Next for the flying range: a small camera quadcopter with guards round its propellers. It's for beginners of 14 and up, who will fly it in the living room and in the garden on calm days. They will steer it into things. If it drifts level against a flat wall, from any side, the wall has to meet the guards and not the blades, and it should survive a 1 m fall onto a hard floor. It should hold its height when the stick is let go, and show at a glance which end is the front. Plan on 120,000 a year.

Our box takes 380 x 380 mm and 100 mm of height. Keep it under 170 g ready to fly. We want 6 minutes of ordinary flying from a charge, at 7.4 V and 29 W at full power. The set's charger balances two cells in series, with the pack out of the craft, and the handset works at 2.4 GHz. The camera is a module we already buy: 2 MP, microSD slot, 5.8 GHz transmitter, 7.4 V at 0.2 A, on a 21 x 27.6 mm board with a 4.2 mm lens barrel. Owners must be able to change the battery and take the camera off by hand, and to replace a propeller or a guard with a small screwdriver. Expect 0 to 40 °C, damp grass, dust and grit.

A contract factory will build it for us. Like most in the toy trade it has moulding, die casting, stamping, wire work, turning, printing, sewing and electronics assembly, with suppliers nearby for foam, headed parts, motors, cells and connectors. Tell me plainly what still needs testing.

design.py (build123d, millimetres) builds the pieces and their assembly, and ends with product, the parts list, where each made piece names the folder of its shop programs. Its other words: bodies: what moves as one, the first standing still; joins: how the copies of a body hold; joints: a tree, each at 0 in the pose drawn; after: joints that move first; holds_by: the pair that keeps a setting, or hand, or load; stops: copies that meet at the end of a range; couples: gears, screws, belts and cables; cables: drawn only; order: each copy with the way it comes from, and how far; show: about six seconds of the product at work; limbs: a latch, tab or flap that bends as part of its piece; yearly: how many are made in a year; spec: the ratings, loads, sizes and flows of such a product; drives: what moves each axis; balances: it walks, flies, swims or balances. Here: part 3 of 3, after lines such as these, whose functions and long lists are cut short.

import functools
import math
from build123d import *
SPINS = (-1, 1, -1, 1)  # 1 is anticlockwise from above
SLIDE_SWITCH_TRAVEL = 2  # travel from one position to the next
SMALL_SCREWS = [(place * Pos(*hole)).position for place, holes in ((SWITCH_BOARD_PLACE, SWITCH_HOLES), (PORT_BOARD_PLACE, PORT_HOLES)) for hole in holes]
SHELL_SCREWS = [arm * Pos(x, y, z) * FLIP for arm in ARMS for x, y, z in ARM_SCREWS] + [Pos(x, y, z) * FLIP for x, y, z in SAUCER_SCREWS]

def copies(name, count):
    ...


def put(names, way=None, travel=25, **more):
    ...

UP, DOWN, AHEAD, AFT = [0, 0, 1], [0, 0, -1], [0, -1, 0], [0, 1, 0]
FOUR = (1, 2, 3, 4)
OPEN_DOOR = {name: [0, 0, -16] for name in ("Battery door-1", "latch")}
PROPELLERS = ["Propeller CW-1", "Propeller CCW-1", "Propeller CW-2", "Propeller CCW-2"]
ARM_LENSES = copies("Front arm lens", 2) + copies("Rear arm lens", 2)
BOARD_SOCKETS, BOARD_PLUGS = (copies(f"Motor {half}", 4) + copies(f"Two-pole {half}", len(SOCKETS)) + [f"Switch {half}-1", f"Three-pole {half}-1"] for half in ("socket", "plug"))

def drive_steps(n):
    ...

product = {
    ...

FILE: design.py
    "order": [
        *(step for n in FOUR for step in drive_steps(n)),
        {"group": "board", "steps": [put("Flight board-1"), put(BOARD_SOCKETS + ["Barometer foam-1"], UP, 8), put("Battery socket-1", DOWN, 8)]},
        {"group": "camera", "steps": [put("Camera case-1"), put(["Camera board-1", "Camera lens-1"], AHEAD, 35), put("Camera front-1", AHEAD, 10), put(copies("Camera screw", 2), AHEAD, 12)]},
        {"group": "switch", "steps": [put("Switch board-1"), put(["Switch body-1", "Switch lever-1"], DOWN, 8)]},
        {"group": "port", "steps": [put("Port board-1"), put("Camera port-1", DOWN, 8)]},
        {"group": "battery", "steps": [put("Battery tray-1"), put(["Battery-1", "Battery plug-1"], UP, 15)]},
        put("Lower shell-1"), put(ARM_LENSES, UP), put(copies("LED strip", 5), UP), put("Nose lens-1", UP),
        put("@switch", UP), put("@port", UP), put(copies("Small board screw", len(SMALL_SCREWS)), UP),
        put("Battery door-1", UP), put("Board mount-1", UP), put("@board", UP), put(copies("Board screw", 4), UP),
        *(put(f"@drive {n}", UP) for n in FOUR),
        put(BOARD_PLUGS, UP, 8),
        # the guards' screws close the shells at all four pods, before the craft is turned over for the others
        put("Upper shell-1", UP, 40), put(copies("Motor cover", 4), UP), put(copies("Guard", 4), UP), put(copies("Guard screw", 4), UP),
        put(copies("Shell screw", len(SHELL_SCREWS)), DOWN),
        put(copies("Skid", 2), DOWN, 15), put(copies("Skid screw", 8), DOWN, 10),
        put(PROPELLERS, UP), put(copies("Propeller screw", 4), UP, 12), put(copies("Propeller cap", 4), UP, 10),
        put("@camera", AHEAD, 45), put("Camera plug-1", DOWN, 8),
        put("@battery", AFT, 90, aside=OPEN_DOOR),
    ],
    "show": [{"move": {"switch": SLIDE_SWITCH_TRAVEL}, "seconds": 0.5}, {"light": True, "seconds": 0.5},
             {"move": {f"rotor {n}": 360 * SPINS[n - 1] for n in FOUR}, "seconds": 1.5},
             {"move": {f"rotor {n}": 3600 * SPINS[n - 1] for n in FOUR}, "seconds": 3.5, "steady": True}],
    "spec": {"size": [339, 339, None], "grams": 162, "volts": 7.4, "watts": 29, "run_hours": 0.1},
}
